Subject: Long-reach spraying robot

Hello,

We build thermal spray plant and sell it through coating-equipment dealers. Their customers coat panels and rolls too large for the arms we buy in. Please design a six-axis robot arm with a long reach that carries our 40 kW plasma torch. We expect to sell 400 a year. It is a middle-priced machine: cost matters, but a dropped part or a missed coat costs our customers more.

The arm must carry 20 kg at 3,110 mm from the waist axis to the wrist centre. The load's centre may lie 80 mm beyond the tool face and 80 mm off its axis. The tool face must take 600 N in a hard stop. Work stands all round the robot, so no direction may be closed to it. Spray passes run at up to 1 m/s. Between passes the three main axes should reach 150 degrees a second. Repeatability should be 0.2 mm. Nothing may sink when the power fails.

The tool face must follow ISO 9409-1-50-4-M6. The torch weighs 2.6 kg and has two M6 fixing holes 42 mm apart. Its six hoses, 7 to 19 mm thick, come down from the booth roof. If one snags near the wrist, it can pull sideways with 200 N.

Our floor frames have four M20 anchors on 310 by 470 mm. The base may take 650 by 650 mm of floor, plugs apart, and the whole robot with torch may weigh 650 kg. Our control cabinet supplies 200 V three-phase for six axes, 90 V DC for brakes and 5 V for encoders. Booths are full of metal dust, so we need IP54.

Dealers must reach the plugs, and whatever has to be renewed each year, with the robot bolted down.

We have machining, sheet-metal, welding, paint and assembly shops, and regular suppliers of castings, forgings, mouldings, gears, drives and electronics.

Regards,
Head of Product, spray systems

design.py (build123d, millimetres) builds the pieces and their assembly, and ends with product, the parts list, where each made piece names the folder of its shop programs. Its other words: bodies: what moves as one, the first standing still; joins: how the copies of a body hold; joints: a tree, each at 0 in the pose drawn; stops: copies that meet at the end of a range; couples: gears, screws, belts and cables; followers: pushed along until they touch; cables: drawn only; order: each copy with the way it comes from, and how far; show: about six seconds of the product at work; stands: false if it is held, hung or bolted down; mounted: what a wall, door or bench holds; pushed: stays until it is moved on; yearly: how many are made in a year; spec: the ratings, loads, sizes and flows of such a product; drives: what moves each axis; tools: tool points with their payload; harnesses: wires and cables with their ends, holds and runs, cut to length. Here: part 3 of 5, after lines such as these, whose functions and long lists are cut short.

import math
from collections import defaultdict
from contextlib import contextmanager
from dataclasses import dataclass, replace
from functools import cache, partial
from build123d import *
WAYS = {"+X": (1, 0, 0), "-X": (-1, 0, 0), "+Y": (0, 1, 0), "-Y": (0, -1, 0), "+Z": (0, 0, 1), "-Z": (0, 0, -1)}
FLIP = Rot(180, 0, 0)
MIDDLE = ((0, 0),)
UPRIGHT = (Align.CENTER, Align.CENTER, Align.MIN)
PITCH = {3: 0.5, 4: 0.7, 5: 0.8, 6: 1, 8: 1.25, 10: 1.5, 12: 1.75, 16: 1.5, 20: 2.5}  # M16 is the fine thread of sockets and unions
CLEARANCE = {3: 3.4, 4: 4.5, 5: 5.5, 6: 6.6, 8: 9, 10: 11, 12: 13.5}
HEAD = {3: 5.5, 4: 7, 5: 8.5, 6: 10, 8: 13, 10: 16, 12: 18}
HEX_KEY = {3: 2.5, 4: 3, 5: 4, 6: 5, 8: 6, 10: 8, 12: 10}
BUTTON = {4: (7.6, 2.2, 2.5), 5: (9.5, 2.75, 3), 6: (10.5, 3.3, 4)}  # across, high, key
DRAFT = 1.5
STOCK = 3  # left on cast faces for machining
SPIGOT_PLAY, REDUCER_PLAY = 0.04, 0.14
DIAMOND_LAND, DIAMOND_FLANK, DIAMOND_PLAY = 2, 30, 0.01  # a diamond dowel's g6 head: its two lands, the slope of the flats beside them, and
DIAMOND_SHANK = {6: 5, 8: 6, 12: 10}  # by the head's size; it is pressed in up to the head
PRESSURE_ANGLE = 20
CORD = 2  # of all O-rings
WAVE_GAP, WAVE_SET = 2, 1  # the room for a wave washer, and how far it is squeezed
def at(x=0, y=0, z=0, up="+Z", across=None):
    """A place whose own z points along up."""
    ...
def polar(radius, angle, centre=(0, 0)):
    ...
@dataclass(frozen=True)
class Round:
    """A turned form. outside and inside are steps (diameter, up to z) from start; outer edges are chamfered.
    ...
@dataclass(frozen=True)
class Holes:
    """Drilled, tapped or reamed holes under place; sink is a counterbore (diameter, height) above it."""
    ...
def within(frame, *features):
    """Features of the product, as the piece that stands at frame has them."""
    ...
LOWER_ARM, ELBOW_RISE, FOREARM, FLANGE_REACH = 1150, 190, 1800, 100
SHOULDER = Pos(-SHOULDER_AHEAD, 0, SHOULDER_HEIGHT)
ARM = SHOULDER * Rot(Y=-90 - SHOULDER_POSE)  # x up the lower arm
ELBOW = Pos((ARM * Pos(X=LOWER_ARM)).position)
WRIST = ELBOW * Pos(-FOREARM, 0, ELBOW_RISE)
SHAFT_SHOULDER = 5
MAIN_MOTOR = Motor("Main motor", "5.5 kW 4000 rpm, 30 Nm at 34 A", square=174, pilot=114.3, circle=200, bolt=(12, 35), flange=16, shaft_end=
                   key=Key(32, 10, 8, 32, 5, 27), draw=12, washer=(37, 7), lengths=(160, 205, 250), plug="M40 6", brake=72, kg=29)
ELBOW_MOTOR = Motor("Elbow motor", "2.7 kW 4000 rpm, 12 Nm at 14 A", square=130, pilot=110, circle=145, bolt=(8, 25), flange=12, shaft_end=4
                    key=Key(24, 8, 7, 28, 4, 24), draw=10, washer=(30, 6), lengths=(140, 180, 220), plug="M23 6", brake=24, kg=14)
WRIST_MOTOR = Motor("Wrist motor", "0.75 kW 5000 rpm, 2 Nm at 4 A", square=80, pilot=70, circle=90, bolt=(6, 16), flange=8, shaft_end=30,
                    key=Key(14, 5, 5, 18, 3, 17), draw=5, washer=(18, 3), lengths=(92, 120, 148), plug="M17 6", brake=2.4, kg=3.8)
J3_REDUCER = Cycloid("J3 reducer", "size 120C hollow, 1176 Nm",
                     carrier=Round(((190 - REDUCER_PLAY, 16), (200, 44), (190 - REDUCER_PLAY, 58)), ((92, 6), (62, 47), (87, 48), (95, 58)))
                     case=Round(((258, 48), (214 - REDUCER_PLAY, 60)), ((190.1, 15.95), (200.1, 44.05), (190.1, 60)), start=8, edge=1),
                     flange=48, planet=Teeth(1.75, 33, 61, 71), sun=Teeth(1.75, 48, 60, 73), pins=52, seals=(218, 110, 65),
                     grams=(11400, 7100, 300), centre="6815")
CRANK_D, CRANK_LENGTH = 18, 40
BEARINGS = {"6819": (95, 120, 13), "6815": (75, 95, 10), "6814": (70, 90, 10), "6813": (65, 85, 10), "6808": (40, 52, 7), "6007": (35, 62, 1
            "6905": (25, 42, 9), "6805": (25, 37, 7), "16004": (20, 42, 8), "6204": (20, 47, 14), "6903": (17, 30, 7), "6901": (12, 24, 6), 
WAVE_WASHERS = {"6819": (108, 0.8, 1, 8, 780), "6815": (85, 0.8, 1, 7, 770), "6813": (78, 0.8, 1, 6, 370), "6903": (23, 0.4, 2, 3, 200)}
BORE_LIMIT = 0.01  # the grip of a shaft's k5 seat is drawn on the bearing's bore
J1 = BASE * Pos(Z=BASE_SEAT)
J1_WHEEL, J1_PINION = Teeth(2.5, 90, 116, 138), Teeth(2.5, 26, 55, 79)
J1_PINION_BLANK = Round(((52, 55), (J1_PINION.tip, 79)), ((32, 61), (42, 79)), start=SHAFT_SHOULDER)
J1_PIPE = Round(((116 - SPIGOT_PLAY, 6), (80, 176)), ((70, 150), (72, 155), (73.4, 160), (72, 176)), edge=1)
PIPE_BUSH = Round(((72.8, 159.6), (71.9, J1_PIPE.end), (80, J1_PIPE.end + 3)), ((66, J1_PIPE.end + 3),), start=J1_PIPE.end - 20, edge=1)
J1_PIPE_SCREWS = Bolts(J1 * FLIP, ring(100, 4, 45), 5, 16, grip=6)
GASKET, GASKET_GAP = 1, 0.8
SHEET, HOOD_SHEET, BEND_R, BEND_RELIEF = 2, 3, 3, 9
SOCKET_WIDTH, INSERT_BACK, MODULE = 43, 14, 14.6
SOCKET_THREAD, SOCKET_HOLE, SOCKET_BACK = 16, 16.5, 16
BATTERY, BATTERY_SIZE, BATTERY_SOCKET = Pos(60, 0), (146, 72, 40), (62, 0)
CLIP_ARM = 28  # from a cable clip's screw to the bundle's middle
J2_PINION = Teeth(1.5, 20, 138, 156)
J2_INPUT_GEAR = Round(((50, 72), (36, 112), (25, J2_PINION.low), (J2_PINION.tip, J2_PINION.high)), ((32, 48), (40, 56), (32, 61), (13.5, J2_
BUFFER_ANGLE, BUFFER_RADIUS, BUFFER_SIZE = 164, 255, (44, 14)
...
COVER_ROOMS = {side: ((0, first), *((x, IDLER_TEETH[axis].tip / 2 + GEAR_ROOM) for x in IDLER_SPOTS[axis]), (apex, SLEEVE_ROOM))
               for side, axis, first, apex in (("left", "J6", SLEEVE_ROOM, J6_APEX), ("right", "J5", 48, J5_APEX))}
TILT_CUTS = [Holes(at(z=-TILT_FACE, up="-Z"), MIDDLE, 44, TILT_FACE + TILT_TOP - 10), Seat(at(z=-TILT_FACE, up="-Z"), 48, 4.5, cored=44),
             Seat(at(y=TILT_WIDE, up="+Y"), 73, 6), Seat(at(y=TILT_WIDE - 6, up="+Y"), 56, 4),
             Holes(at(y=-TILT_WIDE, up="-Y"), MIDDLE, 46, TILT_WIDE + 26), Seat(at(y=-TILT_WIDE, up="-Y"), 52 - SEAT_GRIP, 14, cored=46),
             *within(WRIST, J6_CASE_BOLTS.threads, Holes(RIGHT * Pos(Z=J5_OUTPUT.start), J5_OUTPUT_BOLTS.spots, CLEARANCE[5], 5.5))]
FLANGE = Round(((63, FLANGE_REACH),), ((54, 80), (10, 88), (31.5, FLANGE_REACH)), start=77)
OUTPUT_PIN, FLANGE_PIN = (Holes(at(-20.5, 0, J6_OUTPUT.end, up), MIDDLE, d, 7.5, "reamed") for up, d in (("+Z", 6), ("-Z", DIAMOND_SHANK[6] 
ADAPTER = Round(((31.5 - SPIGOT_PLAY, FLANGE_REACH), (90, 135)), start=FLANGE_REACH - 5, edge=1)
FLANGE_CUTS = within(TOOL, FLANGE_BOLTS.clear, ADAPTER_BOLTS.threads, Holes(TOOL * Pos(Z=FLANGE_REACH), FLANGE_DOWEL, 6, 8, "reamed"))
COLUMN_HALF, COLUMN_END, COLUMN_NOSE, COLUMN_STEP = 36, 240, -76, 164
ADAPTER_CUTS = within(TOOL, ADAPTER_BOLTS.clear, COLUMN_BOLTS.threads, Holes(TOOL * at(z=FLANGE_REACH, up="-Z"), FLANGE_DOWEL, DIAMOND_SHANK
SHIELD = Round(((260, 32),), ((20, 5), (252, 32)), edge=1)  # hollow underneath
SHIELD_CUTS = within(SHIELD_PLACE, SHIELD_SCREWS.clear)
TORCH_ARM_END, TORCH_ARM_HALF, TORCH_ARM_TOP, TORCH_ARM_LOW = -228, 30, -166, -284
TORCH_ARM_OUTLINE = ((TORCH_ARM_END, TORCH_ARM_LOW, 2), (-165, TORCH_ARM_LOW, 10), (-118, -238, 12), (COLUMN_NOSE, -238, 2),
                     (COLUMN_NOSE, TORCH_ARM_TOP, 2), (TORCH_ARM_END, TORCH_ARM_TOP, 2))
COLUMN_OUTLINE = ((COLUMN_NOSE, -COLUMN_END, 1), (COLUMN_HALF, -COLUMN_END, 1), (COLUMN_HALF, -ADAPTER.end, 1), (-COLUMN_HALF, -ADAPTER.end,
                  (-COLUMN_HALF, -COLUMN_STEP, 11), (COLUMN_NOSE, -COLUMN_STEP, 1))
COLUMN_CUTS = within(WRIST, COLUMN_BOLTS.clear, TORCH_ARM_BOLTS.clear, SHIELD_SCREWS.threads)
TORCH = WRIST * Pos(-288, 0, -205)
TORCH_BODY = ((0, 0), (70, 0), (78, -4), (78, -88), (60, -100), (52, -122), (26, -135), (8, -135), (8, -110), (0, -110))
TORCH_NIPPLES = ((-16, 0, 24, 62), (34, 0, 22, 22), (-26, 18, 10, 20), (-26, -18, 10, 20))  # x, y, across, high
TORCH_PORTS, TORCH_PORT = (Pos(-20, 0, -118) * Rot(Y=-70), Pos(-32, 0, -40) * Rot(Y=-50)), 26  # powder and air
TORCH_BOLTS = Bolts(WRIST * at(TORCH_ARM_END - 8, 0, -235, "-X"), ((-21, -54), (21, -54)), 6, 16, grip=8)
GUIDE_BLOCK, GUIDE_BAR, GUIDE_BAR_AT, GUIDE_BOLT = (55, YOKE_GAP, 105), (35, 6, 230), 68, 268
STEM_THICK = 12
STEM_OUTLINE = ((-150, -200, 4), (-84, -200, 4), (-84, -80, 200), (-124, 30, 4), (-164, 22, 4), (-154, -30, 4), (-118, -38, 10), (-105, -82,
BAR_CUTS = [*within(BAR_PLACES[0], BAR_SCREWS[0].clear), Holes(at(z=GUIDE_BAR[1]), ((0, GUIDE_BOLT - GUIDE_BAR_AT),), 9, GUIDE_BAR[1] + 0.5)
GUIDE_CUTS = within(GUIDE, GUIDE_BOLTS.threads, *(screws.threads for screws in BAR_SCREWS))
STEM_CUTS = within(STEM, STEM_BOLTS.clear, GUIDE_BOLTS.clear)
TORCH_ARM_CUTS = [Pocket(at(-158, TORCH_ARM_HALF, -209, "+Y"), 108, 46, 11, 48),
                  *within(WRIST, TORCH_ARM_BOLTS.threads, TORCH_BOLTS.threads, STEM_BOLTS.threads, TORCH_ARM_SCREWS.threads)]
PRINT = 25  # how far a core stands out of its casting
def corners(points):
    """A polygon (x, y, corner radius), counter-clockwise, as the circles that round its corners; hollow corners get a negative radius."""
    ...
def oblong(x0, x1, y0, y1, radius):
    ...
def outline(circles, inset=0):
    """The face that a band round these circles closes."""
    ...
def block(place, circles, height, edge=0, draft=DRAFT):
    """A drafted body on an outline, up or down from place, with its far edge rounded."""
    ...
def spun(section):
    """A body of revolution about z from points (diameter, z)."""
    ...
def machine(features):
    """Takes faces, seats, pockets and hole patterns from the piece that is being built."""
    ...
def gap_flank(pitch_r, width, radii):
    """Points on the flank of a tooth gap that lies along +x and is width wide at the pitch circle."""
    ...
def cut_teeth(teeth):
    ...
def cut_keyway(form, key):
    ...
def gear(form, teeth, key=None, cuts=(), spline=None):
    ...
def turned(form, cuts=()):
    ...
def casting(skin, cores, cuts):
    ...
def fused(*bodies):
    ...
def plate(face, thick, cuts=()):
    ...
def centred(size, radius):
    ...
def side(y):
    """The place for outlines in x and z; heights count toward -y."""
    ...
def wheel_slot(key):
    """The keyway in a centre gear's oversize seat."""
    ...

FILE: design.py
def make_j1_pinion():
    return gear(J1_PINION_BLANK, J1_PINION, key=MAIN_MOTOR.key)


def make_j1_cable_pipe():
    return turned(J1_PIPE, within(J1, J1_PIPE_SCREWS.clear))


def make_pipe_bush():
    return turned(PIPE_BUSH)


def make_j2_input_gear():
    return gear(J2_INPUT_GEAR, J2_PINION, key=MAIN_MOTOR.key)


def make_shoulder_hood():
    outer, inner, reach = BEND_R + HOOD_SHEET, HOOD_HALF - HOOD_SHEET, HOOD_HALF + HOOD_TAB[0]
    channel = corners(((inner, -HOOD_DROP, 0), (HOOD_HALF, -HOOD_DROP, 0), (HOOD_HALF, HOOD_HALF, outer), (-HOOD_HALF, HOOD_HALF, outer),
                       (-HOOD_HALF, -HOOD_DROP, 0), (-inner, -HOOD_DROP, 0), (-inner, inner, BEND_R), (inner, inner, BEND_R)))
    tab = corners(((inner, 0, outer), (reach, 0, 0), (reach, HOOD_SHEET, 0), (HOOD_HALF, HOOD_SHEET, BEND_R), (HOOD_HALF, BEND_RELIEF, 0), (inner, BEND_RELIEF, 0)))
    with BuildPart() as hood:
        extrude(side(HOOD_TAB[2]) * outline(tab), HOOD_TAB[2] - HOOD_TAB[1])
        mirror(about=Plane.YZ)
        extrude(Pos(Z=BEND_RELIEF) * outline(channel), HOOD_LENGTH - BEND_RELIEF)
        machine(within(SHOULDER_HOOD, HOOD_SCREWS.clear))
    return hood.part


def guard_outline(inset=0):
    return ((0, 0, GUARD_HALF - inset), *((GUARD_LENGTH - 18, way * (GUARD_HALF - 18), 18 - inset) for way in (-1, 1)))


def guard_room(place, height):
    """The cable way in the guard or its lid, between the screw bosses, with its print."""
    with BuildPart() as room:
        add(block(place, guard_outline(GUARD_WALL), height, edge=3))
        for x, y in LID_SCREWS.spots:
            add(block(place, ((x, y, 8.5),), height * 1.2, draft=-DRAFT), mode=Mode.SUBTRACT)
        add(block(place, guard_outline(GUARD_WALL), -math.copysign(PRINT, height), draft=3))
    return room.part


@cache
def guard_skin():
    seam = at(z=STOCK)
    with BuildPart() as skin:
        add(block(seam, guard_outline(), -GUARD_DEPTH - STOCK, edge=5))
        add(block(seam, ((0, 0, GUARD_HALF - 1),), -GUARD_NECK - STOCK, edge=3))
        add(block(seam, ((SPOUT.position.X, 0, SPOUT_R),), -SPOUT_END - STOCK, edge=2))
        add(block(seam, oblong(296, 328, -30, 30, 14), GUARD_SEAM - GUARD_PAD - 2 * STOCK))
    return skin.part


def guard_cores():
    seam = at(z=STOCK)
    with BuildPart() as core:
        add(guard_room(seam, GUARD_WALL - GUARD_DEPTH - STOCK))
        add(block(GUARD.inverse() * GUARD_CLIP, ((0, 0, 9),), 9, edge=1), mode=Mode.SUBTRACT)
        add(block(seam * GUARD.inverse() * LINER_PLACE, ((0, 0, 34),), -GUARD_NECK - PRINT))
        add(block(seam, ((SPOUT.position.X, 0, SPOUT_BORE / 2),), -SPOUT_END - PRINT))
        add(SPOUT * turned(Round(((CABLE_SEAT[0], CABLE_SEAT[1] / 2),), start=-CABLE_SEAT[1] / 2, edge=1)))
    return [core.part]


def make_cable_guard():
    return casting(guard_skin(), guard_cores(), GUARD_CUTS)


def make_guard_liner():
    return turned(LINER)


def lid_bevel(drop):
    """What the slope over the shoulder axis takes off the lid."""
    with BuildPart() as bevel:
        with BuildSketch(Plane.XZ):
            Polygon((-56, 9 - drop), (14, LID_HEIGHT + 1 - drop), (14, 40), (-56, 40), align=None)
        extrude(amount=GUARD_HALF + 1, both=True)
    return bevel.part


@cache
def lid_skin():
    with BuildPart() as skin:
        add(block(at(z=-STOCK), guard_outline(), LID_HEIGHT + STOCK, edge=5))
        add(lid_bevel(0), mode=Mode.SUBTRACT)
    return skin.part


def lid_cores():
    with BuildPart() as core:
        add(guard_room(at(z=-STOCK), LID_HEIGHT + STOCK - 5))
        add(lid_bevel(5.5), mode=Mode.SUBTRACT)
    return [core.part]


def make_guard_lid():
    return casting(lid_skin(), lid_cores(), LID_CUTS)


# ================================================================ lower arm


def arm_row(x):
    """Inner face and half width of the beam at x, on smooth curves through the rows."""
    rates = [[(v - u) / (b[0] - a[0]) for u, v in zip(a, b)] for a, b in zip(ARM_ROWS, ARM_ROWS[1:])]
    slopes = [rates[0], *([2 * p * q / (p + q) if p * q > 0 else 0 for p, q in zip(a, b)] for a, b in zip(rates, rates[1:])), rates[-1]]
    k = max(k for k, row in enumerate(ARM_ROWS[:-1]) if row[0] <= x)
    span = ARM_ROWS[k + 1][0] - ARM_ROWS[k][0]
    t = (x - ARM_ROWS[k][0]) / span
    return [(1 - t) ** 2 * ((1 + 2 * t) * a + t * span * p) + t * t * ((3 - 2 * t) * b + (t - 1) * span * q)
            for a, b, p, q in zip(ARM_ROWS[k], ARM_ROWS[k + 1], slopes[k], slopes[k + 1])][1:]


def arm_beam(start, end, wall=0):
    """The beam, or with a wall the room in it: a box section with round edges, whose flanks lean in from the parting."""
    lean, sections = math.tan(math.radians(DRAFT)), []
    for k in range(25):
        x = start + (end - start) * k / 24
        inner, half = arm_row(x)
        near, far, half, radius = ARM_OUTSIDE + wall, inner - wall, half - wall, 5 if wall else ARM_EDGE
        ridge = [] if wall else [(ARM_PARTING, half, 0)]
        upper = [(far, half - lean * (far - ARM_PARTING), radius), *ridge, (near, half - lean * (ARM_PARTING - near), radius)]
        sections.append(at(x, up="+X") * outline(corners(upper + [(y, -z, r) for y, z, r in upper[::-1]])))
    with BuildPart() as beam:
        loft(sections)
    return beam.part


def stop_lug():
    """The outline between the faces of the elbow's two buffers, each at its end of the travel."""
    (across, high), points = STOP_BUFFER, []
    for end, angle, way in zip(STOP_ENDS, ELBOW_RANGE, (-1, 1)):
        face = ARM.inverse() * ELBOW * Rot(Y=angle + way * OVERRUN) * ELBOW.inverse() * STOP_BLOCK * end
        points += [(face * Pos(edge * way * across / 2, 0, high)).position for edge in (1, -1)]
    return corners([(point.X, point.Z, 5) for point in points])


@cache
def arm_skin():
    parting, inward, outward = side(ARM_PARTING), lambda y: ARM_PARTING - y, ARM_PARTING - COVER_FACE + STOCK
    with BuildPart() as skin:
        add(block(parting, ((0, 0, HUB_R), (350, 0, 72)), inward(HUB_FACE + STOCK), edge=6))
        with BuildSketch():  # the hub's flanks run out into the beam
            Polygon((156, HUB_FACE + STOCK + 1), (300, -84), (430, -108), (430, HUB_FACE + STOCK + 1), align=None)
        extrude(amount=HUB_R, both=True, mode=Mode.SUBTRACT)
        add(block(parting, corners(ARM_LUG), inward(ARM_LUG_TOP), edge=3, draft=1))
        x, _, z = spot(REAR_STOP, z=BUFFER_POST.end + BUFFER_SIZE[1])
        at_rear_stop = (SHOULDER * Rot(Y=OVERRUN - 90 - SHOULDER_RANGE[0])).inverse()
        add(block(at_rear_stop * parting, oblong(x - 27, x + 27, z, z + 24, 5), inward(REAR_LUG_TOP), edge=2, draft=1))
        for face in (ARM_OUTSIDE + 12, ARM_PARTING + 12):
            add(block(parting, oblong(*ARM_PAD), inward(face), edge=3))
        add(block(side(HUB_FACE - 14), (HUB_NUB,), -14 - STOCK, edge=2))
        add(arm_beam(ARM_ROWS[0][0], ARM_ROWS[-1][0]))
        add(block(parting, oblong(ARM_COVER_AT - 94, ARM_COVER_AT + 94, -81, 81, 26), outward, edge=5))
        add(block(parting, ((0, 0, GUARD_HALF - 1),), inward(SLEEVE_END), edge=3))
        add(block(parting, oblong(-10, 150, -42, 42, 26), inward(SLEEVE_END + 4), edge=20))
        add(block(parting, ((LOWER_ARM, 0, BOSS_R),), outward))
        add(block(parting, ((LOWER_ARM, 0, BOSS_R),), inward(BOSS_FACE + STOCK)))
        add(block(parting, stop_lug(), inward(STOP_LUG_TOP), edge=2, draft=1))
    return skin.part


def arm_cores():
    parting, outward = side(ARM_PARTING), ARM_PARTING - COVER_FACE + PRINT
    with BuildPart() as room:
        add(arm_beam(150, LOWER_ARM - 105, ARM_WALL))
        add(block(side(-229), oblong(128, 200, -66, 66, 18), -146, edge=5, draft=0.5))
        add(block(ARM.inverse() * UPPER_CLIP * Pos(Z=-8), ((0, 0, 12),), 8, edge=2), mode=Mode.SUBTRACT)
        add(block(side(-92), ((0, 0, 42),), 98 + PRINT, draft=1))
        add(block(side(-93), oblong(0, 170, -31, 31, 10), 84, edge=6))
        add(block(parting * Pos(X=ARM_COVER_AT), centred(ARM_WINDOW, 16), outward))
        add(block(side(-153), ((LOWER_ARM, 0, BOSS_WINDOW / 2 + 2),), outward - 7))
        add(block(side(-154), ((LOWER_ARM - 116, 0, 92), (LOWER_ARM - 10, 0, 97)), 73, edge=5))
        add(block(parting, ((LOWER_ARM, 0, 50),), -19 - PRINT))
        add(block(parting, ((LOWER_ARM, 0, 50),), 12))
    outlines = [tuple((x, way * z, r) for x, z, r in pocket[::way]) for pocket in (HUB_POCKET, FLANK_POCKET) for way in (1, -1)]
    pockets = [fused(block(parting, shape, ARM_PARTING - HUB_FLOOR, edge=3), block(parting, shape, PRINT, draft=3)) for shape in outlines]
    rim = corners(((-56, 26, 10), (-44, 48, 6), (-104, 152, 6), (-175, 60, 6), (-175, -60, 6), (-104, -152, 6), (-44, -48, 6), (-56, -26, 10)))
    floor = corners(((-60, 55, 10), (-88, 108, 14), (-141, 52, 80), (-141, -52, 80), (-88, -108, 14), (-60, -55, 10)))
    low = fused(block(parting, rim, ARM_PARTING - HUB_RIM, edge=4), block(parting, floor, ARM_PARTING - HUB_FLOOR, edge=4), block(parting, rim, PRINT, draft=3))
    return [room.part, *pockets, low]

def make_lower_arm():
    return casting(arm_skin(), arm_cores(), [*ARM_DRAIN_HOLES, *ARM_CUTS, *within(ARM, J3_DOWEL)])


def make_arm_cover():
    return plate(outline(centred(ARM_COVER, 20)), SHEET, within(ARM_COVER_PLACE, ARM_COVER_SCREWS.clear))


def sponge_gasket(rim, window, screws):
    """It is soft, so that the sheet over it doesn't bow between the screws."""
    with BuildPart() as gasket:
        with BuildSketch():
            add(outline(rim))
            add(outline(window), mode=Mode.SUBTRACT)
            with Locations(*screws.spots):
                Circle(CLEARANCE[screws.size] / 2, mode=Mode.SUBTRACT)
        extrude(amount=GASKET)
    return gasket.part


def make_arm_gasket():
    return sponge_gasket(centred(ARM_COVER, 20), centred(ARM_WINDOW, 16), ARM_COVER_SCREWS)


def make_elbow_gasket():
    return sponge_gasket(((0, 0, BOSS_R - 3),), ((0, 0, BOSS_WINDOW / 2),), BOSS_COVER_SCREWS)


def make_elbow_cover():
    holes = [*within(BOSS_COVER_PLACE, BOSS_COVER_SCREWS.clear), Holes(at(z=SHEET), (BOSS_PLUG,), BOSS_PLUG_D, SHEET + 1)]
    return plate(outline(((0, 0, BOSS_R - 3),)), SHEET, holes)


# ================================================================ elbow


@cache
def casing_skin():
    face = CASING_FACE - STOCK
    parting, pad = side(face), ELBOW.inverse() * J3_MOTOR * FLIP
    rise = pad.position.Y - face
    front = corners(((OUTLET_FACE - 5.5, OUTLET_LOW, 6), (-128, OUTLET_LOW, 6), (-128, -26, 6), (-143, -26, 2), (-143, 50, 2),
                     (-104, 50, 6), (-104, OUTLET_HIGH, 6), (OUTLET_FACE - 5.5, OUTLET_HIGH, 6)))
    with BuildPart() as skin:
        add(block(parting, ((0, 0, CASING_R),), face - CASING_BACK, edge=10))
        add(block(pad * Pos(Z=-rise), centred((140, 140), 18), rise + STOCK))
        add(block(parting, oblong(-GEAR_FACE - 6.5, -MOTOR_WALL + 6.5, 42, WALL_TOP, 5), face - WALL_FAR, draft=1))
        add(block(parting, corners(SIDE_WALL), -SIDE_WALL_THICK - STOCK))
        add(block(parting, front, face - OUTLET_FAR, draft=1))
        add(block(parting, oblong(-160, -100, -40, 87, 8), face - CASING_BACK + 12, edge=4))
    return skin.part


def casing_cores():
    parting = side(CASING_FACE - STOCK)
    pinion = ELBOW.inverse() * J3_MOTOR * at(z=J3_PINION.high + 4, up="-Z")
    with BuildPart() as relief:  # behind the motor's flange
        add(block(pinion * Pos(Z=42), centred((170, 170), 20), -82 - PRINT, draft=0))
        add(block(side(0), ((0, 0, CASING_R + 10),), 130, draft=0), mode=Mode.SUBTRACT)
    return [relief.part, fused(block(parting, ((0, 0, 104.5),), -64, edge=8), block(parting, ((0, 0, 104.5),), PRINT, draft=3),
                  block(parting, ((0, 0, 35),), -87 - PRINT), block(pinion, ((0, 0, 31),), 68 + PRINT)),
            block(side(-60), oblong(OUTLET_FACE + OUTLET_WALL, -117, -26, 50, 8), -92, draft=0)]


def make_elbow_casing():
    return casting(casing_skin(), casing_cores(), CASING_CUTS)


def make_j3_centre_gear():
    return gear(J3_CENTRE_GEAR, J3_REDUCER.sun, cuts=[wheel_slot(J3_WHEEL_KEY)])


def make_j3_wheel():
    return gear(J3_WHEEL_BLANK, J3_WHEEL, key=J3_WHEEL_KEY)


def make_j3_pinion():
    return gear(J3_PINION_BLANK, J3_PINION, key=ELBOW_MOTOR.key)


def make_j3_cable_pipe():
    return turned(J3_PIPE, within(J3, J3_PIPE_SCREWS.clear))


def make_elbow_bush():
    return turned(ELBOW_BUSH)


def make_stop_block():
    with BuildPart() as stop:
        Box(*STOP_SIZE, align=UPRIGHT)
        machine(STOP_CUTS)
    return stop.part


def make_outlet_plate():
    return plate(outline(centred(OUTLET_PLATE_SIZE, 4)), SHEET, within(OUTLET_PLATE, OUTLET_SCREWS.clear))


def wrist_hood_wall():
    """The flat side of the hood, under its bend."""
    top, notch = WRIST_HOOD_TOP - BEND_R - HOOD_SHEET, WRIST_HOOD_RIDGE - BEND_RELIEF
    fall = (WRIST_HOOD_REAR - WRIST_HOOD_RIDGE) * math.tan(math.radians(WRIST_HOOD_SLOPE))
    return ((1 - GEAR_FACE, top), (1 - GEAR_FACE, WRIST_HOOD_LOW + 8), (-60, WRIST_HOOD_LOW + 8), (-50, WRIST_HOOD_LOW), (30, WRIST_HOOD_LOW), (WRIST_HOOD_REAR, 108),
            (WRIST_HOOD_REAR, top - fall), (WRIST_HOOD_RIDGE + 3, top - 3), (notch, top - 3), (notch, top))


def make_wrist_motor_hood():
    front, top, ridge, thick, outer = 1 - GEAR_FACE, WRIST_HOOD_TOP, WRIST_HOOD_RIDGE, HOOD_SHEET, BEND_R + HOOD_SHEET
    eaves, root = polar(WRIST_HOOD_FLAP, -WRIST_HOOD_SLOPE, (ridge, top)), thick - BEND_RELIEF
    roof = corners(((front, top, 0), (front, top - thick, 0), (ridge - thick * math.tan(math.radians(WRIST_HOOD_SLOPE / 2)), top - thick, BEND_R),
                    (*polar(thick, -90 - WRIST_HOOD_SLOPE, eaves), 0), (*eaves, 0), (ridge, top, outer)))
    bend = corners(((top - BEND_RELIEF, 0, 0), (top - thick, 0, BEND_R), (top - thick, root, 0), (top, root, 0), (top, thick, outer), (top - BEND_RELIEF, thick, 0)))
    with BuildPart() as hood:
        with BuildSketch():
            Polygon(*wrist_hood_wall(), align=None)
        extrude(amount=thick)
        extrude(at(front, up="+X") * outline(bend), ridge - BEND_RELIEF - front)
        extrude(Pos(Z=root) * outline(roof), CASING_FACE - WALL_FAR - root)
        machine(within(WRIST_HOOD, WRIST_HOOD_SCREWS.clear, ROOF_SCREW.clear))
    return hood.part


@cache
def gearbox_skin():
    back = GEAR_FACE - STOCK
    nose = [(0, GEARBOX_FRONT - 30), (NOSE_D, GEARBOX_FRONT - 30), (NOSE_D - 2, COLLAR - 30), (COLLAR_D, COLLAR - 22), (COLLAR_D, COLLAR + STOCK), (0, COLLAR + STOCK)]
    with BuildPart() as skin:
        add(block(at(z=back), corners(GEARBOX_OUTLINE), GEARBOX_FRONT - back, edge=22, draft=1))
        loft([Pos(Z=GEARBOX_FRONT + z) * outline(oblong(-80 - 0.8 * flare, 80, -80 - 0.1 * flare, 80 + flare, 78)) for z, flare in ((-6, 36), (12, 17), (34, 6), (64, 0))])
        add(spun(nose))
    return skin.part


def gearbox_cores():
    back = at(z=GEAR_FACE - STOCK)
    nose = [(0, 170), (49, 170), (48, WHEEL_SEAT + 13), (80, WHEEL_SEAT + 14), (86, 203), (90, 200), (130, 200), (140, 208), (138, 284),
            (86, J4_SEAT - 18), (84, COLLAR + STOCK + PRINT), (0, COLLAR + STOCK + PRINT)]
    return [fused(block(back, GEAR_CHAMBER, 184 - back.position.Z, edge=3), block(back, GEAR_CHAMBER, -PRINT, draft=3), spun(nose))]


def make_gear_housing():
    return casting(gearbox_skin(), gearbox_cores(), GEARBOX_CUTS)


def make_j4_pinion():
    return gear(PINIONS["J4"], PINION_TEETH["J4"], key=WRIST_MOTOR.key)


def make_j5_pinion():
    return gear(PINIONS["J5"], PINION_TEETH["J5"], key=WRIST_MOTOR.key)


def make_j6_pinion():
    return gear(PINIONS["J6"], PINION_TEETH["J6"], key=WRIST_MOTOR.key)


def make_j4_wheel():
    return gear(WHEELS["J4"], WHEEL_TEETH["J4"], cuts=[J4_KEY.slot])


def make_j5_wheel():
    return gear(WHEELS["J5"], WHEEL_TEETH["J5"], spline=SPLINES["J5"])


def make_j6_wheel():
    return gear(WHEELS["J6"], WHEEL_TEETH["J6"], spline=SPLINES["J6"])


# ================================================================ forearm


def make_roll_hub():
    return turned(ROLL_HUB, ROLL_HUB_CUTS)


def make_roll_shaft():
    end = ((ROLL_BORE, 0.5), (ROLL_BORE + 1, 0), *ROLL_SHAFT_END)
    with BuildPart() as shaft:
        add(spun([(d, ROLL_START + z) for d, z in end] + [(d, ROLL_END - z) for d, z in end[::-1]]))
        machine(ROLL_SHAFT_CUTS + SUPPORT_HOLES["J5"])
    return shaft.part


def make_roll_spindle():
    return turned(SPINDLE, SPINDLE_CUTS)


def make_bearing_spacer():
    return turned(BEARING_SPACER)


def long_shaft(axis, holes=()):
    teeth, (long, deep, radius) = SPLINES[axis], SPLINE_NECK
    with BuildPart() as shaft:
        add(spun(SHAFTS[axis].section))
        ends = shaft.faces().sort_by(Axis.Z)
        chamfer([edge for end in (ends[0], ends[-1]) for edge in end.outer_wire().edges()], SHAFT_LEAD)
        with BuildSketch(Plane.XZ), Locations((teeth.tip / 2 - deep + radius, teeth.high + long / 2)):
            SlotCenterToCenter(long, 2 * radius, rotation=90)
        revolve(axis=Axis.Z, mode=Mode.SUBTRACT)
        machine([*SHAFT_CUTS[axis], *holes])
        cut_teeth(teeth)
    return shaft.part


def make_j5_shaft():
    return long_shaft("J5", SUPPORT_HOLES["J6"])


def make_j6_shaft():
    return long_shaft("J6")


def forearm_pads():
    """The seats of the hose posts, and the boss of the grease plug."""
    return [*(block(at(z=z, up="+Y"), centred((58, 72), 8), POST_PAD + STOCK) for z in POSTS), block(ROLL_PLUG * Pos(Z=-9), ((0, 0, 10),), 11, draft=5)]


def make_forearm():
    with BuildPart() as forearm:
        add(spun([*FOREARM_COLLAR, *FOREARM_SKIN, *FOREARM_BORES.line(FOREARM_BORES.inside, -1)[::-1]]))
        add(forearm_pads())
        with Locations((0, 0, COLLAR)):
            Cylinder(TUBE_BORE / 2, TIP - COLLAR, align=UPRIGHT, mode=Mode.SUBTRACT)
        machine(FOREARM_CUTS)
    return forearm.part


def make_hose_post():
    with BuildPart() as post:
        with BuildSketch():
            RectangleRounded(POST_SIDE, POST_SIDE, 2 * POST_WALL)
            RectangleRounded(POST_SIDE - 2 * POST_WALL, POST_SIDE - 2 * POST_WALL, POST_WALL, mode=Mode.SUBTRACT)
        extrude(amount=POST_HEIGHT)
    return post.part


def make_hose_yoke():
    inner, outer, t = YOKE_GAP / 2, YOKE_GAP / 2 + YOKE_THICK, YOKE_THICK
    section = corners(((-outer, 0, 2 * t), (outer, 0, 2 * t), (outer, YOKE_HEIGHT, 0), (inner, YOKE_HEIGHT, 0),
                       (inner, t, t), (-inner, t, t), (-inner, YOKE_HEIGHT, 0), (-outer, YOKE_HEIGHT, 0)))
    with BuildPart() as yoke:
        extrude(side(0) * outline(section), POST_SIDE / 2, both=True)
        machine(YOKE_CUTS)
    return yoke.part


def make_hose_roller():
    return turned(ROLLER)


# ================================================================ wrist


def make_wrist_tube():
    return turned(WRIST_TUBE, WRIST_TUBE_CUTS)


@cache
def wrist_skin():
    body = (*FORK_NOSE, (222, -33, 22), (222, 33, 22))
    flange = [(0, 196), (96, 200), (102, 230), (WRIST_FLANGE_D, 241), (WRIST_FLANGE_D, WRIST_BACK + 1.6), (0, WRIST_BACK + 6.4)]
    with BuildPart() as skin:
        add(block(side(0), body, -CHEEK - STOCK))
        add(block(side(0), body, CHEEK + STOCK, edge=4, draft=10))
        add(at(up="+X") * spun(flange))
    return skin.part


def wrist_cores():
    gap = oblong(-RIGHT_R - PRINT, FORK_DEPTH, -RIGHT_R - PRINT, RIGHT_R + PRINT, 10)
    rooms = [oblong(x0, x1, -37, 37, 10) for x0, x1 in ((FORK_DEPTH + 7, J6_APEX + J6_BEARING - 5), (J5_APEX - 22, J5_APEX + 24))]
    bore = at(J6_APEX, up="+X") * Cylinder(18, WRIST_BACK - J6_APEX + 3 * PRINT, align=UPRIGHT, mode=Mode.PRIVATE)
    return [fused(*(block(side(0), gap, way * FORK_GAP, edge=3) for way in (-1, 1))),
            fused(bore, *(block(side(0), room, way * 24, edge=5) for room in rooms for way in (-1, 1)))]


def make_wrist_housing():
    return casting(wrist_skin(), wrist_cores(), WRIST_CUTS)


def cover_skin(which):
    return block(at(z=CHEEK + GASKET_GAP - STOCK), COVER_OUTLINES[which], COVER_HEIGHT + STOCK, edge=6)


def cover_cores(which):
    parting = at(z=CHEEK + GASKET_GAP - STOCK)
    with BuildPart() as core:
        for x, r in COVER_ROOMS[which]:
            add(block(parting, ((x, 0, r),), COVER_HEIGHT + STOCK - COVER_WALL, edge=3))
            add(block(parting, ((x, 0, r),), -PRINT, draft=3))
        for x, y in COVER_PLUGS[which].spots:
            add(block(at(z=COVER_TOP), ((x, y, 8),), -PLUG_WALL, edge=1), mode=Mode.SUBTRACT)
    return [core.part]


def make_left_wrist_cover():
    return casting(cover_skin("left"), cover_cores("left"), COVER_CUTS["left"])


def make_right_wrist_cover():
    return casting(cover_skin("right"), cover_cores("right"), COVER_CUTS["right"])


def cover_gasket(which, screws):
    """A narrow band with an ear for each screw, so that 3 kN a screw squeeze it."""
    rim, opening = (outline(COVER_OUTLINES[which], inset) for inset in (0, GASKET_BAND))
    with BuildPart() as gasket:
        with BuildSketch():
            add(rim)
            add(opening, mode=Mode.SUBTRACT)
            with Locations(*screws.spots):
                Circle(GASKET_EAR)
                Circle(CLEARANCE[screws.size] / 2, mode=Mode.SUBTRACT)
        extrude(amount=GASKET)
    return gasket.part


def make_left_wrist_gasket():
    return cover_gasket("left", LEFT_COVER_SCREWS)


def make_right_wrist_gasket():
    return cover_gasket("right", RIGHT_COVER_SCREWS)


def make_tilting_housing():
    with BuildPart() as housing:
        extrude(side(0) * outline(corners(TILT_OUTLINE)), TILT_WIDE, both=True)
        chamfer([edge for face in housing.faces().filter_by(Axis.Y) for edge in face.edges()], TILT_EDGE / 2)
        machine(TILT_CUTS + TILT_PLUGS)
    return housing.part


def mitre_gap():
    """A mitre gear's tooth gap on its back cone, as three rows of points: down one flank, across the root, up the other flank."""
    base, top = MITRE_CONE * math.cos(math.radians(PRESSURE_ANGLE)), MITRE_CONE + MITRE_ADDENDUM + 0.8
    flank = gap_flank(MITRE_CONE, math.pi * MITRE_MODULE / 2 + MITRE_BACKLASH, [top + (base - top) * k / 5 for k in range(6)])
    flank.append((MITRE_CONE - MITRE_DEDENDUM, flank[-1][1] - 0.18))
    other = [(x, -y) for x, y in flank[::-1]]
    rows = flank, [flank[-1], other[0]], other
    return [[Vector(x - MITRE_CONE, y, MITRE_CONE).rotate(Axis.Y, 45) for x, y in row] for row in rows]


def spiral(distance, hand):
    """How far a tooth is turned about the gear's axis at that distance from the apex."""
    return hand * math.degrees(math.sqrt(2) * math.tan(math.radians(SPIRAL_ANGLE)) * math.log(distance / MITRE_CONE))


def mitre_line(form):
    """The outside of a mitre gear's blank, with its face cone."""
    return [(MITRE_NOSE, MITRE_FRONT), (MITRE_D, MITRE_CROWN), *form.line(form.outside, 1)[2:]]


def mitre(form, hand, cuts=(), key=None):
    """A spiral mitre gear with its apex at the origin and a gap along +x."""
    sections = []
    for k in range(7):
        z = MITRE_FRONT - 0.5 + (MITRE_BACK - MITRE_FRONT + 1) * k / 6
        rows = [[point * (z / point.Z) for point in row] for row in mitre_gap()]
        with BuildLine() as gap:
            curves = [Spline(*(point.rotate(Axis.Z, spiral(point.length, hand)) for point in row)) for row in rows]
            Line(curves[-1] @ 1, curves[0] @ 0)
        sections.append(Face(gap.wire()))
    with BuildPart() as cutter:
        loft(sections)
    with BuildPart() as wheel:
        add(spun(mitre_line(form) + form.line(form.inside or ((0, form.end),), -1)[::-1]))
        with PolarLocations(0, MITRE_TEETH):
            add(cutter.part, mode=Mode.SUBTRACT)
        machine(cuts)
        if key:
            cut_keyway(form, key)
    return wheel.part


def make_mitre_shaft():
    return mitre(MITRE_SHAFT, SHAFT_HAND, [SPUR_KEY.slot])


def make_j5_mitre_gear():
    return mitre(J5_MITRE, GEAR_HAND, key=MITRE_KEYS["J5"])


def make_j6_mitre_gear():
    return mitre(J6_MITRE, GEAR_HAND, key=MITRE_KEYS["J6"])


def make_bearing_sleeve():
    return turned(SLEEVE, SLEEVE_CUTS)


def make_sleeve_shim():
    screws = SLEEVE_SCREWS["J6 trunnion"]
    with BuildPart() as shim:
        with BuildSketch():
            Circle(SLEEVE.outside[1][0] / 2)
            Circle(TRUNNION_SEAL.sizes[1] / 2, mode=Mode.SUBTRACT)
            with Locations(*screws.spots):
                Circle(CLEARANCE[screws.size] / 2, mode=Mode.SUBTRACT)
        extrude(amount=SHIM)
    return shim.part


def make_spur_gear():
    return gear(SPUR_GEAR, SPUR, key=SPUR_KEY)


def make_j5_idler_gear():
    return gear(IDLERS["J5"], IDLER_TEETH["J5"])


def make_j6_idler_gear():
    return gear(IDLERS["J6"], IDLER_TEETH["J6"])


def make_idler_pin():
    return turned(IDLER_PIN)


def make_bearing_retainer():
    return turned(RETAINER, RETAINER_CUTS)


# ================================================================ flange and torch bracket


def make_tool_flange():
    return turned(FLANGE, [*FLANGE_CUTS, FLANGE_PIN])

def make_tool_adapter():
    return turned(ADAPTER, ADAPTER_CUTS)


def make_tool_column():
    with BuildPart() as column:
        extrude(side(0) * outline(corners(COLUMN_OUTLINE)), COLUMN_HALF, both=True)
        machine(COLUMN_CUTS)
    return column.part


def make_torch_arm():
    with BuildPart() as arm:
        extrude(side(0) * outline(corners(TORCH_ARM_OUTLINE)), TORCH_ARM_HALF, both=True)
        machine(TORCH_ARM_CUTS)
    return arm.part


def make_heat_shield():
    return turned(SHIELD, SHIELD_CUTS)


def make_guide_stem():
    return plate(outline(corners(STEM_OUTLINE)), STEM_THICK, STEM_CUTS)


def make_guide_block():
    with BuildPart() as guide:
        Box(*GUIDE_BLOCK, align=UPRIGHT)
        machine(GUIDE_CUTS)
    return guide.part


def make_guide_bar():
    with BuildPart() as bar:
        Box(GUIDE_BAR[0], GUIDE_BAR[2], GUIDE_BAR[1], align=(Align.CENTER, Align.MIN, Align.MIN))
        machine(BAR_CUTS)
    return bar.part


# ================================================================ bought parts


def hex_socket(across, top, depth):
    with BuildSketch(Plane.XY.offset(top), mode=Mode.PRIVATE) as socket:
        RegularPolygon(across / 2, 6, major_radius=False)
    extrude(socket.sketch, -depth, mode=Mode.SUBTRACT)


def make_screw(head, size, length):
    shank = [(0, -length), (0.8 * size, -length), (size, 0.1 * size - length), (size, 0)]
    with BuildPart() as screw:
        if head == "ISO4762":
            add(spun([*shank, (HEAD[size], 0), (HEAD[size], 0.9 * size), (HEAD[size] - 0.2 * size, size), (0, size)]))
            hex_socket(HEX_KEY[size], size, 0.55 * size)
        elif head == "ISO7380":
            across, high, key = BUTTON[size]
            add(spun([*shank, (across, 0), (across, 0.15 * high), (0.8 * across, 0.65 * high), (0.5 * across, high), (0, high)]))
            hex_socket(key, high, 0.6 * high)
        else:
            add(spun([*shank, (0, 0)]))
            hex_socket(size / 2, 0, size / 2)
    return screw.part


def make_ring(bore, outside, thick):
    return turned(Round(((outside, thick),), ((bore, thick),), edge=0))


def make_bearing_ring(number, which):
    bore, outside, width = BEARINGS[number]
    race, play = bore + 0.32 * (outside - bore), 0.05 * (which == "outer")
    track = ((race + 2 * play, 0.3 * width - play), (race + 2 + 2 * play, 0.7 * width + play), (race + 2 * play, width))
    return turned(Round(((outside, width),), track, edge=0.3) if play else Round(track, ((bore - BORE_LIMIT, width),), edge=0))


def make_o_ring(bore):
    with BuildPart() as o_ring:
        Torus((bore + CORD) / 2, CORD / 2)
    return o_ring.part


def make_shaped_o_ring(circles):
    path = outline(circles).outer_wire()
    with BuildPart() as o_ring:
        with BuildSketch(Plane(path @ 0, x_dir=(0, 0, 1), z_dir=path % 0)):
            Circle(CORD / 2)
        sweep(path=path)
    return o_ring.part


def make_wave_washer(bore, outside, thick, waves):
    """At its free height; nested turns are drawn as one"""
    swing = (WAVE_GAP + WAVE_SET - thick) / 2
    rims = [Edge.make_spline([(*polar(d / 2, 45 * k / waves), swing * math.cos(math.radians(45 * k)) - thick / 2) for k in range(8 * waves)], periodic=True) for d in (bore, outside)]
    with BuildPart() as washer:
        add(Solid.extrude(Face.make_surface_from_curves(*rims), (0, 0, thick)))
    return washer.part


def make_shoulder_screw(across, long, size, thread):
    with BuildPart() as screw:
        add(spun(Round(((size, 0), (across, long), (1.5 * across, long + 9)), start=-thread).section))
        hex_socket(across / 2, long + 9, 5)
    return screw.part


def make_diamond_dowel(d, length):
    """A round shank, and a larger head that is relieved along x and bears on two lands."""
    ridge = math.sqrt(d ** 2 - DIAMOND_LAND ** 2) / 2
    waist = DIAMOND_LAND / 2 + ridge * math.tan(math.radians(DIAMOND_FLANK))
    apex = waist / math.tan(math.radians(DIAMOND_FLANK))
    with BuildPart() as pin:
        add(spun(Round(((DIAMOND_SHANK[d] + 0.012, length / 2), (d - DIAMOND_PLAY, length))).section))
        with BuildSketch(Plane.XY.offset(length / 2)):
            Circle(2 * d)
            Polygon((waist, 0), (0, apex), (-waist, 0), (0, -apex), align=None, mode=Mode.SUBTRACT)
        extrude(amount=length / 2, mode=Mode.SUBTRACT)
    return pin.part


def make_lip_seal(bore, outside, width):
    """Its lip looks toward -z."""
    wall = min(2, (outside - bore) / 8)
    return spun([(outside - 2 * wall, 0), (outside + 0.3, 0), (outside + 0.3, width), (bore + wall, width), (bore - 0.4, wall), (bore + wall / 2, wall / 2),
                 (bore + 2 * wall, wall / 2), (bore + 3 * wall, width - wall), (outside - 2 * wall, width - wall)])


def make_key(key):
    with BuildPart() as feather:
        with BuildSketch():
            SlotOverall(key.length, key.width)
        extrude(amount=key.height)
    return feather.part


def make_circlip(bore, outside, thick, gap):
    with BuildPart() as clip:
        with BuildSketch():
            Circle(outside / 2)
            Circle(bore / 2, mode=Mode.SUBTRACT)
            Rectangle(outside, gap, align=(Align.MIN, Align.CENTER), mode=Mode.SUBTRACT)
        extrude(amount=thick)
    return clip.part


def make_nut(wings):
    with BuildPart() as nut:
        if wings:
            Cone(8, 6.4, 10.4, align=UPRIGHT)
            with BuildSketch(Plane.XZ):
                Polygon((-7, 3), (7, 3), (20, 16), (18, 20.8), (13, 20.8), (5, 10), (-5, 10), (-13, 20.8), (-18, 20.8), (-20, 16), align=None)
            extrude(amount=1.6, both=True)
        else:
            with BuildSketch():
                RegularPolygon(6.5, 6, major_radius=False)
            extrude(amount=6.8)
            Cylinder(6, 9.2, align=UPRIGHT)
        Cylinder(4, 21, align=UPRIGHT, mode=Mode.SUBTRACT)
    return nut.part


def make_buffer(across, high):
    return spun([(0, -10), (8, -10), (8, 0), (across, 0), (across, high - 4), (across - 3, high - 1), (across - 8, high), (0, high)])


def make_spacer(length, holes):
    """With one tapped hole, it has a stud at its other end."""
    with BuildPart() as spacer:
        with BuildSketch():
            RegularPolygon(6.5, 6, major_radius=False)
        extrude(amount=length)
        if len(holes) == 1:
            add(spun([(0, -7), (6, -7), (6, 0), (0, 0)]))
        machine(holes)
    return spacer.part


def make_cable_clip(bore):
    with BuildPart() as clip:
        with BuildSketch(Plane.XZ):
            Polygon((-8, 0), (CLIP_ARM, 0), (CLIP_ARM, SHEET), (-8, SHEET), align=None)
            with Locations((CLIP_ARM, bore / 2 + SHEET)):
                Circle(bore / 2 + 2.5)
                Circle(bore / 2, mode=Mode.SUBTRACT)
        extrude(amount=7.5, both=True)
        Cylinder(CLEARANCE[6] / 2, SHEET, align=UPRIGHT, mode=Mode.SUBTRACT)
    return clip.part


def make_panel_socket(length, screws, inserts):
    """A bulkhead housing, with the frame that holds inserts of that length."""
    with BuildPart() as socket:
        with BuildSketch():
            RectangleRounded(length, SOCKET_WIDTH, 4)
        extrude(amount=4)
        with BuildSketch():
            RectangleRounded(length - 23, SOCKET_WIDTH - 1, 4)
        extrude(amount=28)
        with BuildSketch(Plane.XY.offset(4)):
            RectangleRounded(length - 31, 35, 2)
        extrude(amount=28, mode=Mode.SUBTRACT)
        Box(inserts, 34, 4, align=UPRIGHT, mode=Mode.SUBTRACT)
        machine([Holes(at(z=4), screws.spots, CLEARANCE[screws.size], 5)])
    return socket.part


def make_socket_insert(length, contacts):
    with BuildPart() as insert:
        Box(length, 34, 32, align=UPRIGHT)
        with Locations((0, 0, 32)), GridLocations(length / contacts[0], 30 / contacts[1], *contacts):
            Hole(9 / contacts[1], 10)
    return insert.part


def make_round_socket():
    return spun([(0, -SOCKET_BACK), (SOCKET_THREAD, -SOCKET_BACK), (SOCKET_THREAD, 0), (24, 0), (24, 4), (30, 4), (30, 14), (27, 17), (0, 17)])


def make_socket_nut():
    with BuildPart() as nut:
        with BuildSketch():
            RegularPolygon(9.5, 6, major_radius=False)
            Circle(SOCKET_THREAD / 2, mode=Mode.SUBTRACT)
        extrude(amount=5)
    return nut.part


def make_air_union():
    with BuildPart() as union:
        with BuildSketch():
            RegularPolygon(9.5, 6, major_radius=False)
        extrude(amount=5)
        add(spun(Round(((SOCKET_THREAD, 0), (13, 10)), start=-SOCKET_BACK, edge=0).section))
        Hole(2)
    return union.part


def make_battery_box():
    with BuildPart() as box:
        with BuildSketch():
            RectangleRounded(*BATTERY_SIZE[:2], 6)
        extrude(amount=BATTERY_SIZE[2])
        fillet(box.edges().group_by(Axis.Z)[-1], 3)
        with Locations((*BATTERY_SOCKET, -6)):
            Cylinder(7.8, 6, align=UPRIGHT)
        machine(BATTERY_THREADS)
    return box.part


def octagon(motor, low, high):
    with BuildSketch(Plane.XY.offset(low), mode=Mode.PRIVATE) as section:
        RegularPolygon(motor.square / 2 - 2, 8, major_radius=False, rotation=22.5)
    extrude(section.sketch, high - low)


def motor_socket(motor, which, across):
    with Locations(motor.socket(which)):
        Cylinder(across / 2, 0.22 * motor.square + 6 * which, align=(Align.CENTER, Align.CENTER, Align.MAX))


def rotor_form(motor, play=0):
    """Encoder disc, brake disc, journals, magnet drum and shaft; with play, the room that they turn in."""
    (stator, brake, encoder), shaft, drum = motor.lengths, motor.key.shaft + 2 * play, 0.5 * motor.square + 20 * play
    return Round(((0.8 * drum, 16 - encoder + play), (shaft / 2, 10 - brake - play), (1.3 * drum, 16 - brake + play), (shaft, 12 - stator - play),
                  (drum, -motor.flange - 12 + play), (shaft + 8, SHAFT_SHOULDER), (shaft, motor.shaft_end)), start=12 - encoder - play, edge=0)


def make_motor_stator(motor):
    with BuildPart() as stator:
        with BuildSketch():
            RectangleRounded(motor.square, motor.square, motor.square / 10)
        extrude(amount=-motor.flange)
        octagon(motor, -motor.lengths[0], -motor.flange)
        add(spun(Round(((motor.pilot - SPIGOT_PLAY, 4),), start=-1).section))
        motor_socket(motor, 0, int(motor.plug[1:3]))
        add(spun(rotor_form(motor, 0.05).section), mode=Mode.SUBTRACT)
        machine([motor.groove, motor.bolts(Location()).clear])
    return stator.part


def make_motor_rotor(motor):
    return turned(rotor_form(motor), [motor.key.slot, draw_hole(motor)])


def draw_hole(motor):
    return Holes(at(z=motor.shaft_end), MIDDLE, motor.draw, 2.4 * motor.draw, "tapped")


def make_motor_brake(motor):
    with BuildPart() as brake:
        octagon(motor, -motor.lengths[1], -motor.lengths[0])
        chamfer(brake.edges().filter_by(Plane.XY), 1)
        add(spun(rotor_form(motor, 0.05).section), mode=Mode.SUBTRACT)
    return brake.part


def make_motor_encoder(motor):
    with BuildPart() as encoder:
        add(block(at(z=-motor.lengths[1]), ((0, 0, 0.34 * motor.square + 6),), motor.lengths[1] - motor.lengths[2], edge=4, draft=3))
        motor_socket(motor, 1, 14)
        add(spun(rotor_form(motor, 0.05).section), mode=Mode.SUBTRACT)
    return encoder.part


def make_reducer_carrier(unit, holes):
    low, high = unit.planet.low, unit.planet.high
    with BuildPart() as carrier:
        add(spun(unit.carrier.section))
        with Locations(*unit.cranks):
            add(spun(crank_form(unit, 0.05).section), mode=Mode.SUBTRACT)
            if high < unit.carrier.end:
                Cylinder(unit.planet.tip / 2 + 1.5, high + 0.05, align=UPRIGHT, mode=Mode.SUBTRACT)
        machine(unit.grooves[1:] + holes)
    return carrier.part


def make_reducer_case(unit, holes):
    with BuildPart() as case:
        add(spun(unit.case.section))
        machine(unit.grooves[:1] + holes)
    return case.part


def crank_form(unit, play=0):
    low, high, shaft = unit.planet.low, unit.planet.high, CRANK_D + 2 * play
    if high < unit.carrier.end:
        return Round(((unit.planet.tip, high), (shaft, high + 12 - play), (shaft + 8, high + CRANK_LENGTH + play)), start=low, edge=0)
    return Round(((shaft + 8, low - 22 + play), (shaft, low), (unit.planet.tip, high)), start=low - CRANK_LENGTH - play, edge=0)


def make_reducer_crank(unit):
    return gear(crank_form(unit), unit.planet)


def make_j4_wave_generator():
    with BuildPart() as wave:
        add(spun(J4_WAVE.section))
        cut_keyway(J4_WAVE, J4_KEY)
    return wave.part


def make_torch():
    face = TORCH_ARM_END - (WRIST.inverse() * TORCH).position.X
    with BuildPart() as torch:
        add(spun(TORCH_BODY))
        for x, y, across, high in TORCH_NIPPLES:
            with Locations((x, y, -10)):
                Cylinder(across / 2, high + 10, align=UPRIGHT)
        with Locations((face - 22, 0, -70)):
            Box(40, 26, 64, align=UPRIGHT)
        with Locations((face - 4, 0, -76)):
            Box(8, 2 * TORCH_ARM_HALF, 110, align=UPRIGHT)
        with Locations(*TORCH_PORTS):
            Cylinder(5, TORCH_PORT, align=UPRIGHT)
        machine(within(TORCH, TORCH_BOLTS.clear))
    return torch.part


# ================================================================ list of pieces

YELLOW, DARK, ORANGE, GREY, BLACK = "#f0bc0c paint", "#33312c paint", "#e08a10 paint", "#8a8478 paint", "blackened steel"
IRON, CAST_ALLOY, ALLOY, GEAR_STEEL, SHEET_STEEL = "ductile iron", "aluminium A356", "aluminium 6061-T6", "case-hardening steel 16MnCr5", "steel DC01"
PIECES, MAKERS = {}, {}


def made(material, finish, *names):
    for name in names:
        folder = name.lower().replace(" ", "_")
        PIECES[name], MAKERS[name] = {"folder": folder, "material": material, "finish": finish}, globals()["make_" + folder]


def bought(name, what, maker, *sizes, **words):
    PIECES[name], MAKERS[name] = {"bought": what, **words}, partial(maker, *sizes)
    return name


def spot(place, x=0, y=0, z=0):
    return [round(v, 4) for v in (place * Pos(x, y, z)).position]


def heading(place, way="+Z"):
    return [round(v, 7) for v in (place * Pos(*WAYS[way])).position - place.position]


def tapped(features):
    return [{"male": False, "d": holes.d, "pitch": PITCH[holes.d], "from": spot(holes.place, x, y), "to": spot(holes.place, x, y, -holes.depth)}
            for holes in features if getattr(holes, "kind", "") == "tapped" for x, y in holes.spots]


def stud(size, length):
    return [{"male": True, "d": size, "pitch": PITCH[size], "from": [0, 0, 0], "to": [0, 0, -length]}]


made(IRON, DARK, "Base")
made(IRON, YELLOW, "Turret", "Lower arm")
made(CAST_ALLOY, YELLOW, "Cable guard", "Guard lid", "Elbow casing", "Gear housing", "Forearm", "Wrist housing", "Left wrist cover", "Right wrist cover")
made(ALLOY, YELLOW, "Wrist tube", "Tilting housing", "Tool column", "Torch arm")
made(ALLOY, "aluminium", "Tool adapter", "Heat shield", "Roll shaft", "Bearing spacer", "Bearing retainer")
made(ALLOY, GREY, "Guide block", "Guide bar")
made(SHEET_STEEL, YELLOW, "Shoulder hood", "Arm cover", "Elbow cover", "Outlet plate", "Wrist motor hood")
made(SHEET_STEEL, DARK, "Connector panel", "Bottom plate")
made(SHEET_STEEL, "steel", "Sleeve shim")
made("mild steel S235", YELLOW, "Stop block", "Buffer post")
made("mild steel S235", ORANGE, "Hose post", "Hose yoke")
made("structural steel S355", GREY, "Guide stem")
made("steel C45", BLACK, "J1 cable pipe", "J3 cable pipe", "Bearing sleeve", "Idler pin", "Tool flange", "Roll hub")
made("steel C45", "zinc steel", "Roll spindle")
made("alloy steel 42CrMo4", BLACK, "Stop post", "Stop dog")
made("alloy steel 42CrMo4", "steel", "J5 shaft", "J6 shaft")
made(GEAR_STEEL, "steel", "J1 centre gear", "J1 wheel", "J1 pinion", "J2 input gear", "J3 centre gear", "J3 wheel", "J3 pinion", "J4 pinion", "J5 pinion",
     "J6 pinion", "J4 wheel", "J5 wheel", "J6 wheel", "Mitre shaft", "J5 mitre gear", "J6 mitre gear", "Spur gear", "J5 idler gear", "J6 idler gear")
made("rubber NBR", "black rubber", "Panel gasket", "Bottom gasket", "Left wrist gasket", "Right wrist gasket")
made("acetal (POM)", "black plastic", "Hose roller", "Pipe bush", "Elbow bush", "Guard liner")
made("foam", "black rubber", "Waist grommet", "Cable grommet", "Arm gasket", "Elbow gasket")
made("FR4", "green", "Encoder board")

# ================================================================ putting it together

PLACES, BODIES, STEPS = defaultdict(list), defaultdict(list), [[]]
JOINS, JOINTS, COUPLES, DRIVES, STOPS = [], [], [], [], []


def place_copy(piece, body, place):
    PLACES[piece].append(place)
    BODIES[body].append(f"{piece}-{len(PLACES[piece])}")
    return BODIES[body][-1]


def put(names, way=None, travel=0, *then):
    """A step of the order: the copies come from that way, or round corners."""
    step = {"put": list(names)}
    if then:
        step["path"] = [[travel * v for v in way], *then]
    elif way:
        step.update({"from": way, "travel": travel})
    STEPS[-1].append(step)


def fit(piece, body, place, way="+Z", travel=40, on=None, join="press"):
    """Places a copy and puts it in along its own axis."""
    name = place_copy(piece, body, place)
    put([name], heading(place, way) if STEPS[-1] else None, travel)
    if on:
        JOINS.append([name, on, join])
    return name


@contextmanager
def aside(name, way, travel, *then):
    """What is built on the bench and goes in as one."""
    STEPS.append([])
    yield
    steps = STEPS.pop()
    STEPS[-1].append({"group": name, "steps": steps})
    put(["@" + name], way, travel, *then)


def screw(size, length, head="ISO4762", painted=False):
    """Every screw goes in with threadlocker; cap screws are grade 12.9"""
    kind = "Painted screw" if painted else {"ISO4762": "Screw", "ISO7380": "Button screw"}[head]
    return bought(f"{kind} M{size}x{length}", f"{head} M{size}x{length}", make_screw, head, size, length, finish=YELLOW if painted else BLACK)


def bolt(bolts, body, travel=0, singly=False, painted=False):
    """Puts the screws of a joint; singly, where each is brought in from the side of a tube."""
    piece, travel = screw(bolts.size, bolts.length, bolts.head, painted), travel or bolts.length + bolts.sink + 10
    names = [place_copy(piece, body, bolts.place * Pos(x, y)) for x, y in bolts.spots]
    if singly:
        for name, (x, y) in zip(names, bolts.spots):
            put([name], heading(bolts.place), travel, [b - a for a, b in zip(spot(bolts.place), spot(bolts.place, 2 * x, 2 * y))])
    else:
        put(names, heading(bolts.place), travel)
    return names


def dowel(d, length):
    """An m6 pin, which grips in its H7 hole; both are drawn at the nominal size"""
    return bought(f"Dowel {d}x{length}", f"ISO2338 {d}x{length}", turned, Round(((d, length),)))


def hard_dowel(d, length):
    """An m6 pin that takes blows in shear."""
    return bought(f"Dowel {d}x{length}", f"hardened dowel pin ISO 8734 {d}x{length}", turned, Round(((d + 0.012, length),)), material="bearing steel 100Cr6")


def diamond_dowel(d, length):
    """It clocks a piece that a spigot or a round dowel locates. Its relief points at that one, so that their distance may scatter"""
    return bought(f"Diamond dowel {d}x{length}", f"hardened diamond locating pin {d}x{length}, head {d} g6, shank {DIAMOND_SHANK[d]} m6", make_diamond_dowel, d, length, material="bearing steel 100Cr6")


def shim(bore, outside, body, place, way, travel):
    size = f"{bore}x{outside}x{SHIM}"
    fit(bought("Shim " + size, "shim ring " + size, make_ring, bore + 0.1, outside, SHIM, material="spring steel"), body, place, way, travel)


def wave_washer(number, body, place, way, travel):
    """It lies above place, and preloads that bearing by its outer ring."""
    seat, (bore, thick, turns, waves, newtons) = BEARINGS[number][1], WAVE_WASHERS[number]
    what = f"{'nested two-turn ' * (turns == 2)}wave spring washer {bore}x{seat - 0.5}x{thick}, {waves} waves, {WAVE_GAP + WAVE_SET} high, {newtons} N at {WAVE_GAP}"
    piece = bought(f"Wave washer {seat}", what, make_wave_washer, bore, seat - 0.5, turns * thick, waves, material="spring steel", finish=BLACK, flexible=True)
    fit(piece, body, place * Pos(Z=WAVE_GAP / 2), way, travel)


def shaft_washer(size, across, thick):
    return bought(f"Shaft washer {across}", f"heavy washer M{size} {across}x{thick}", make_ring, CLEARANCE[size], across, thick, material="steel C45")
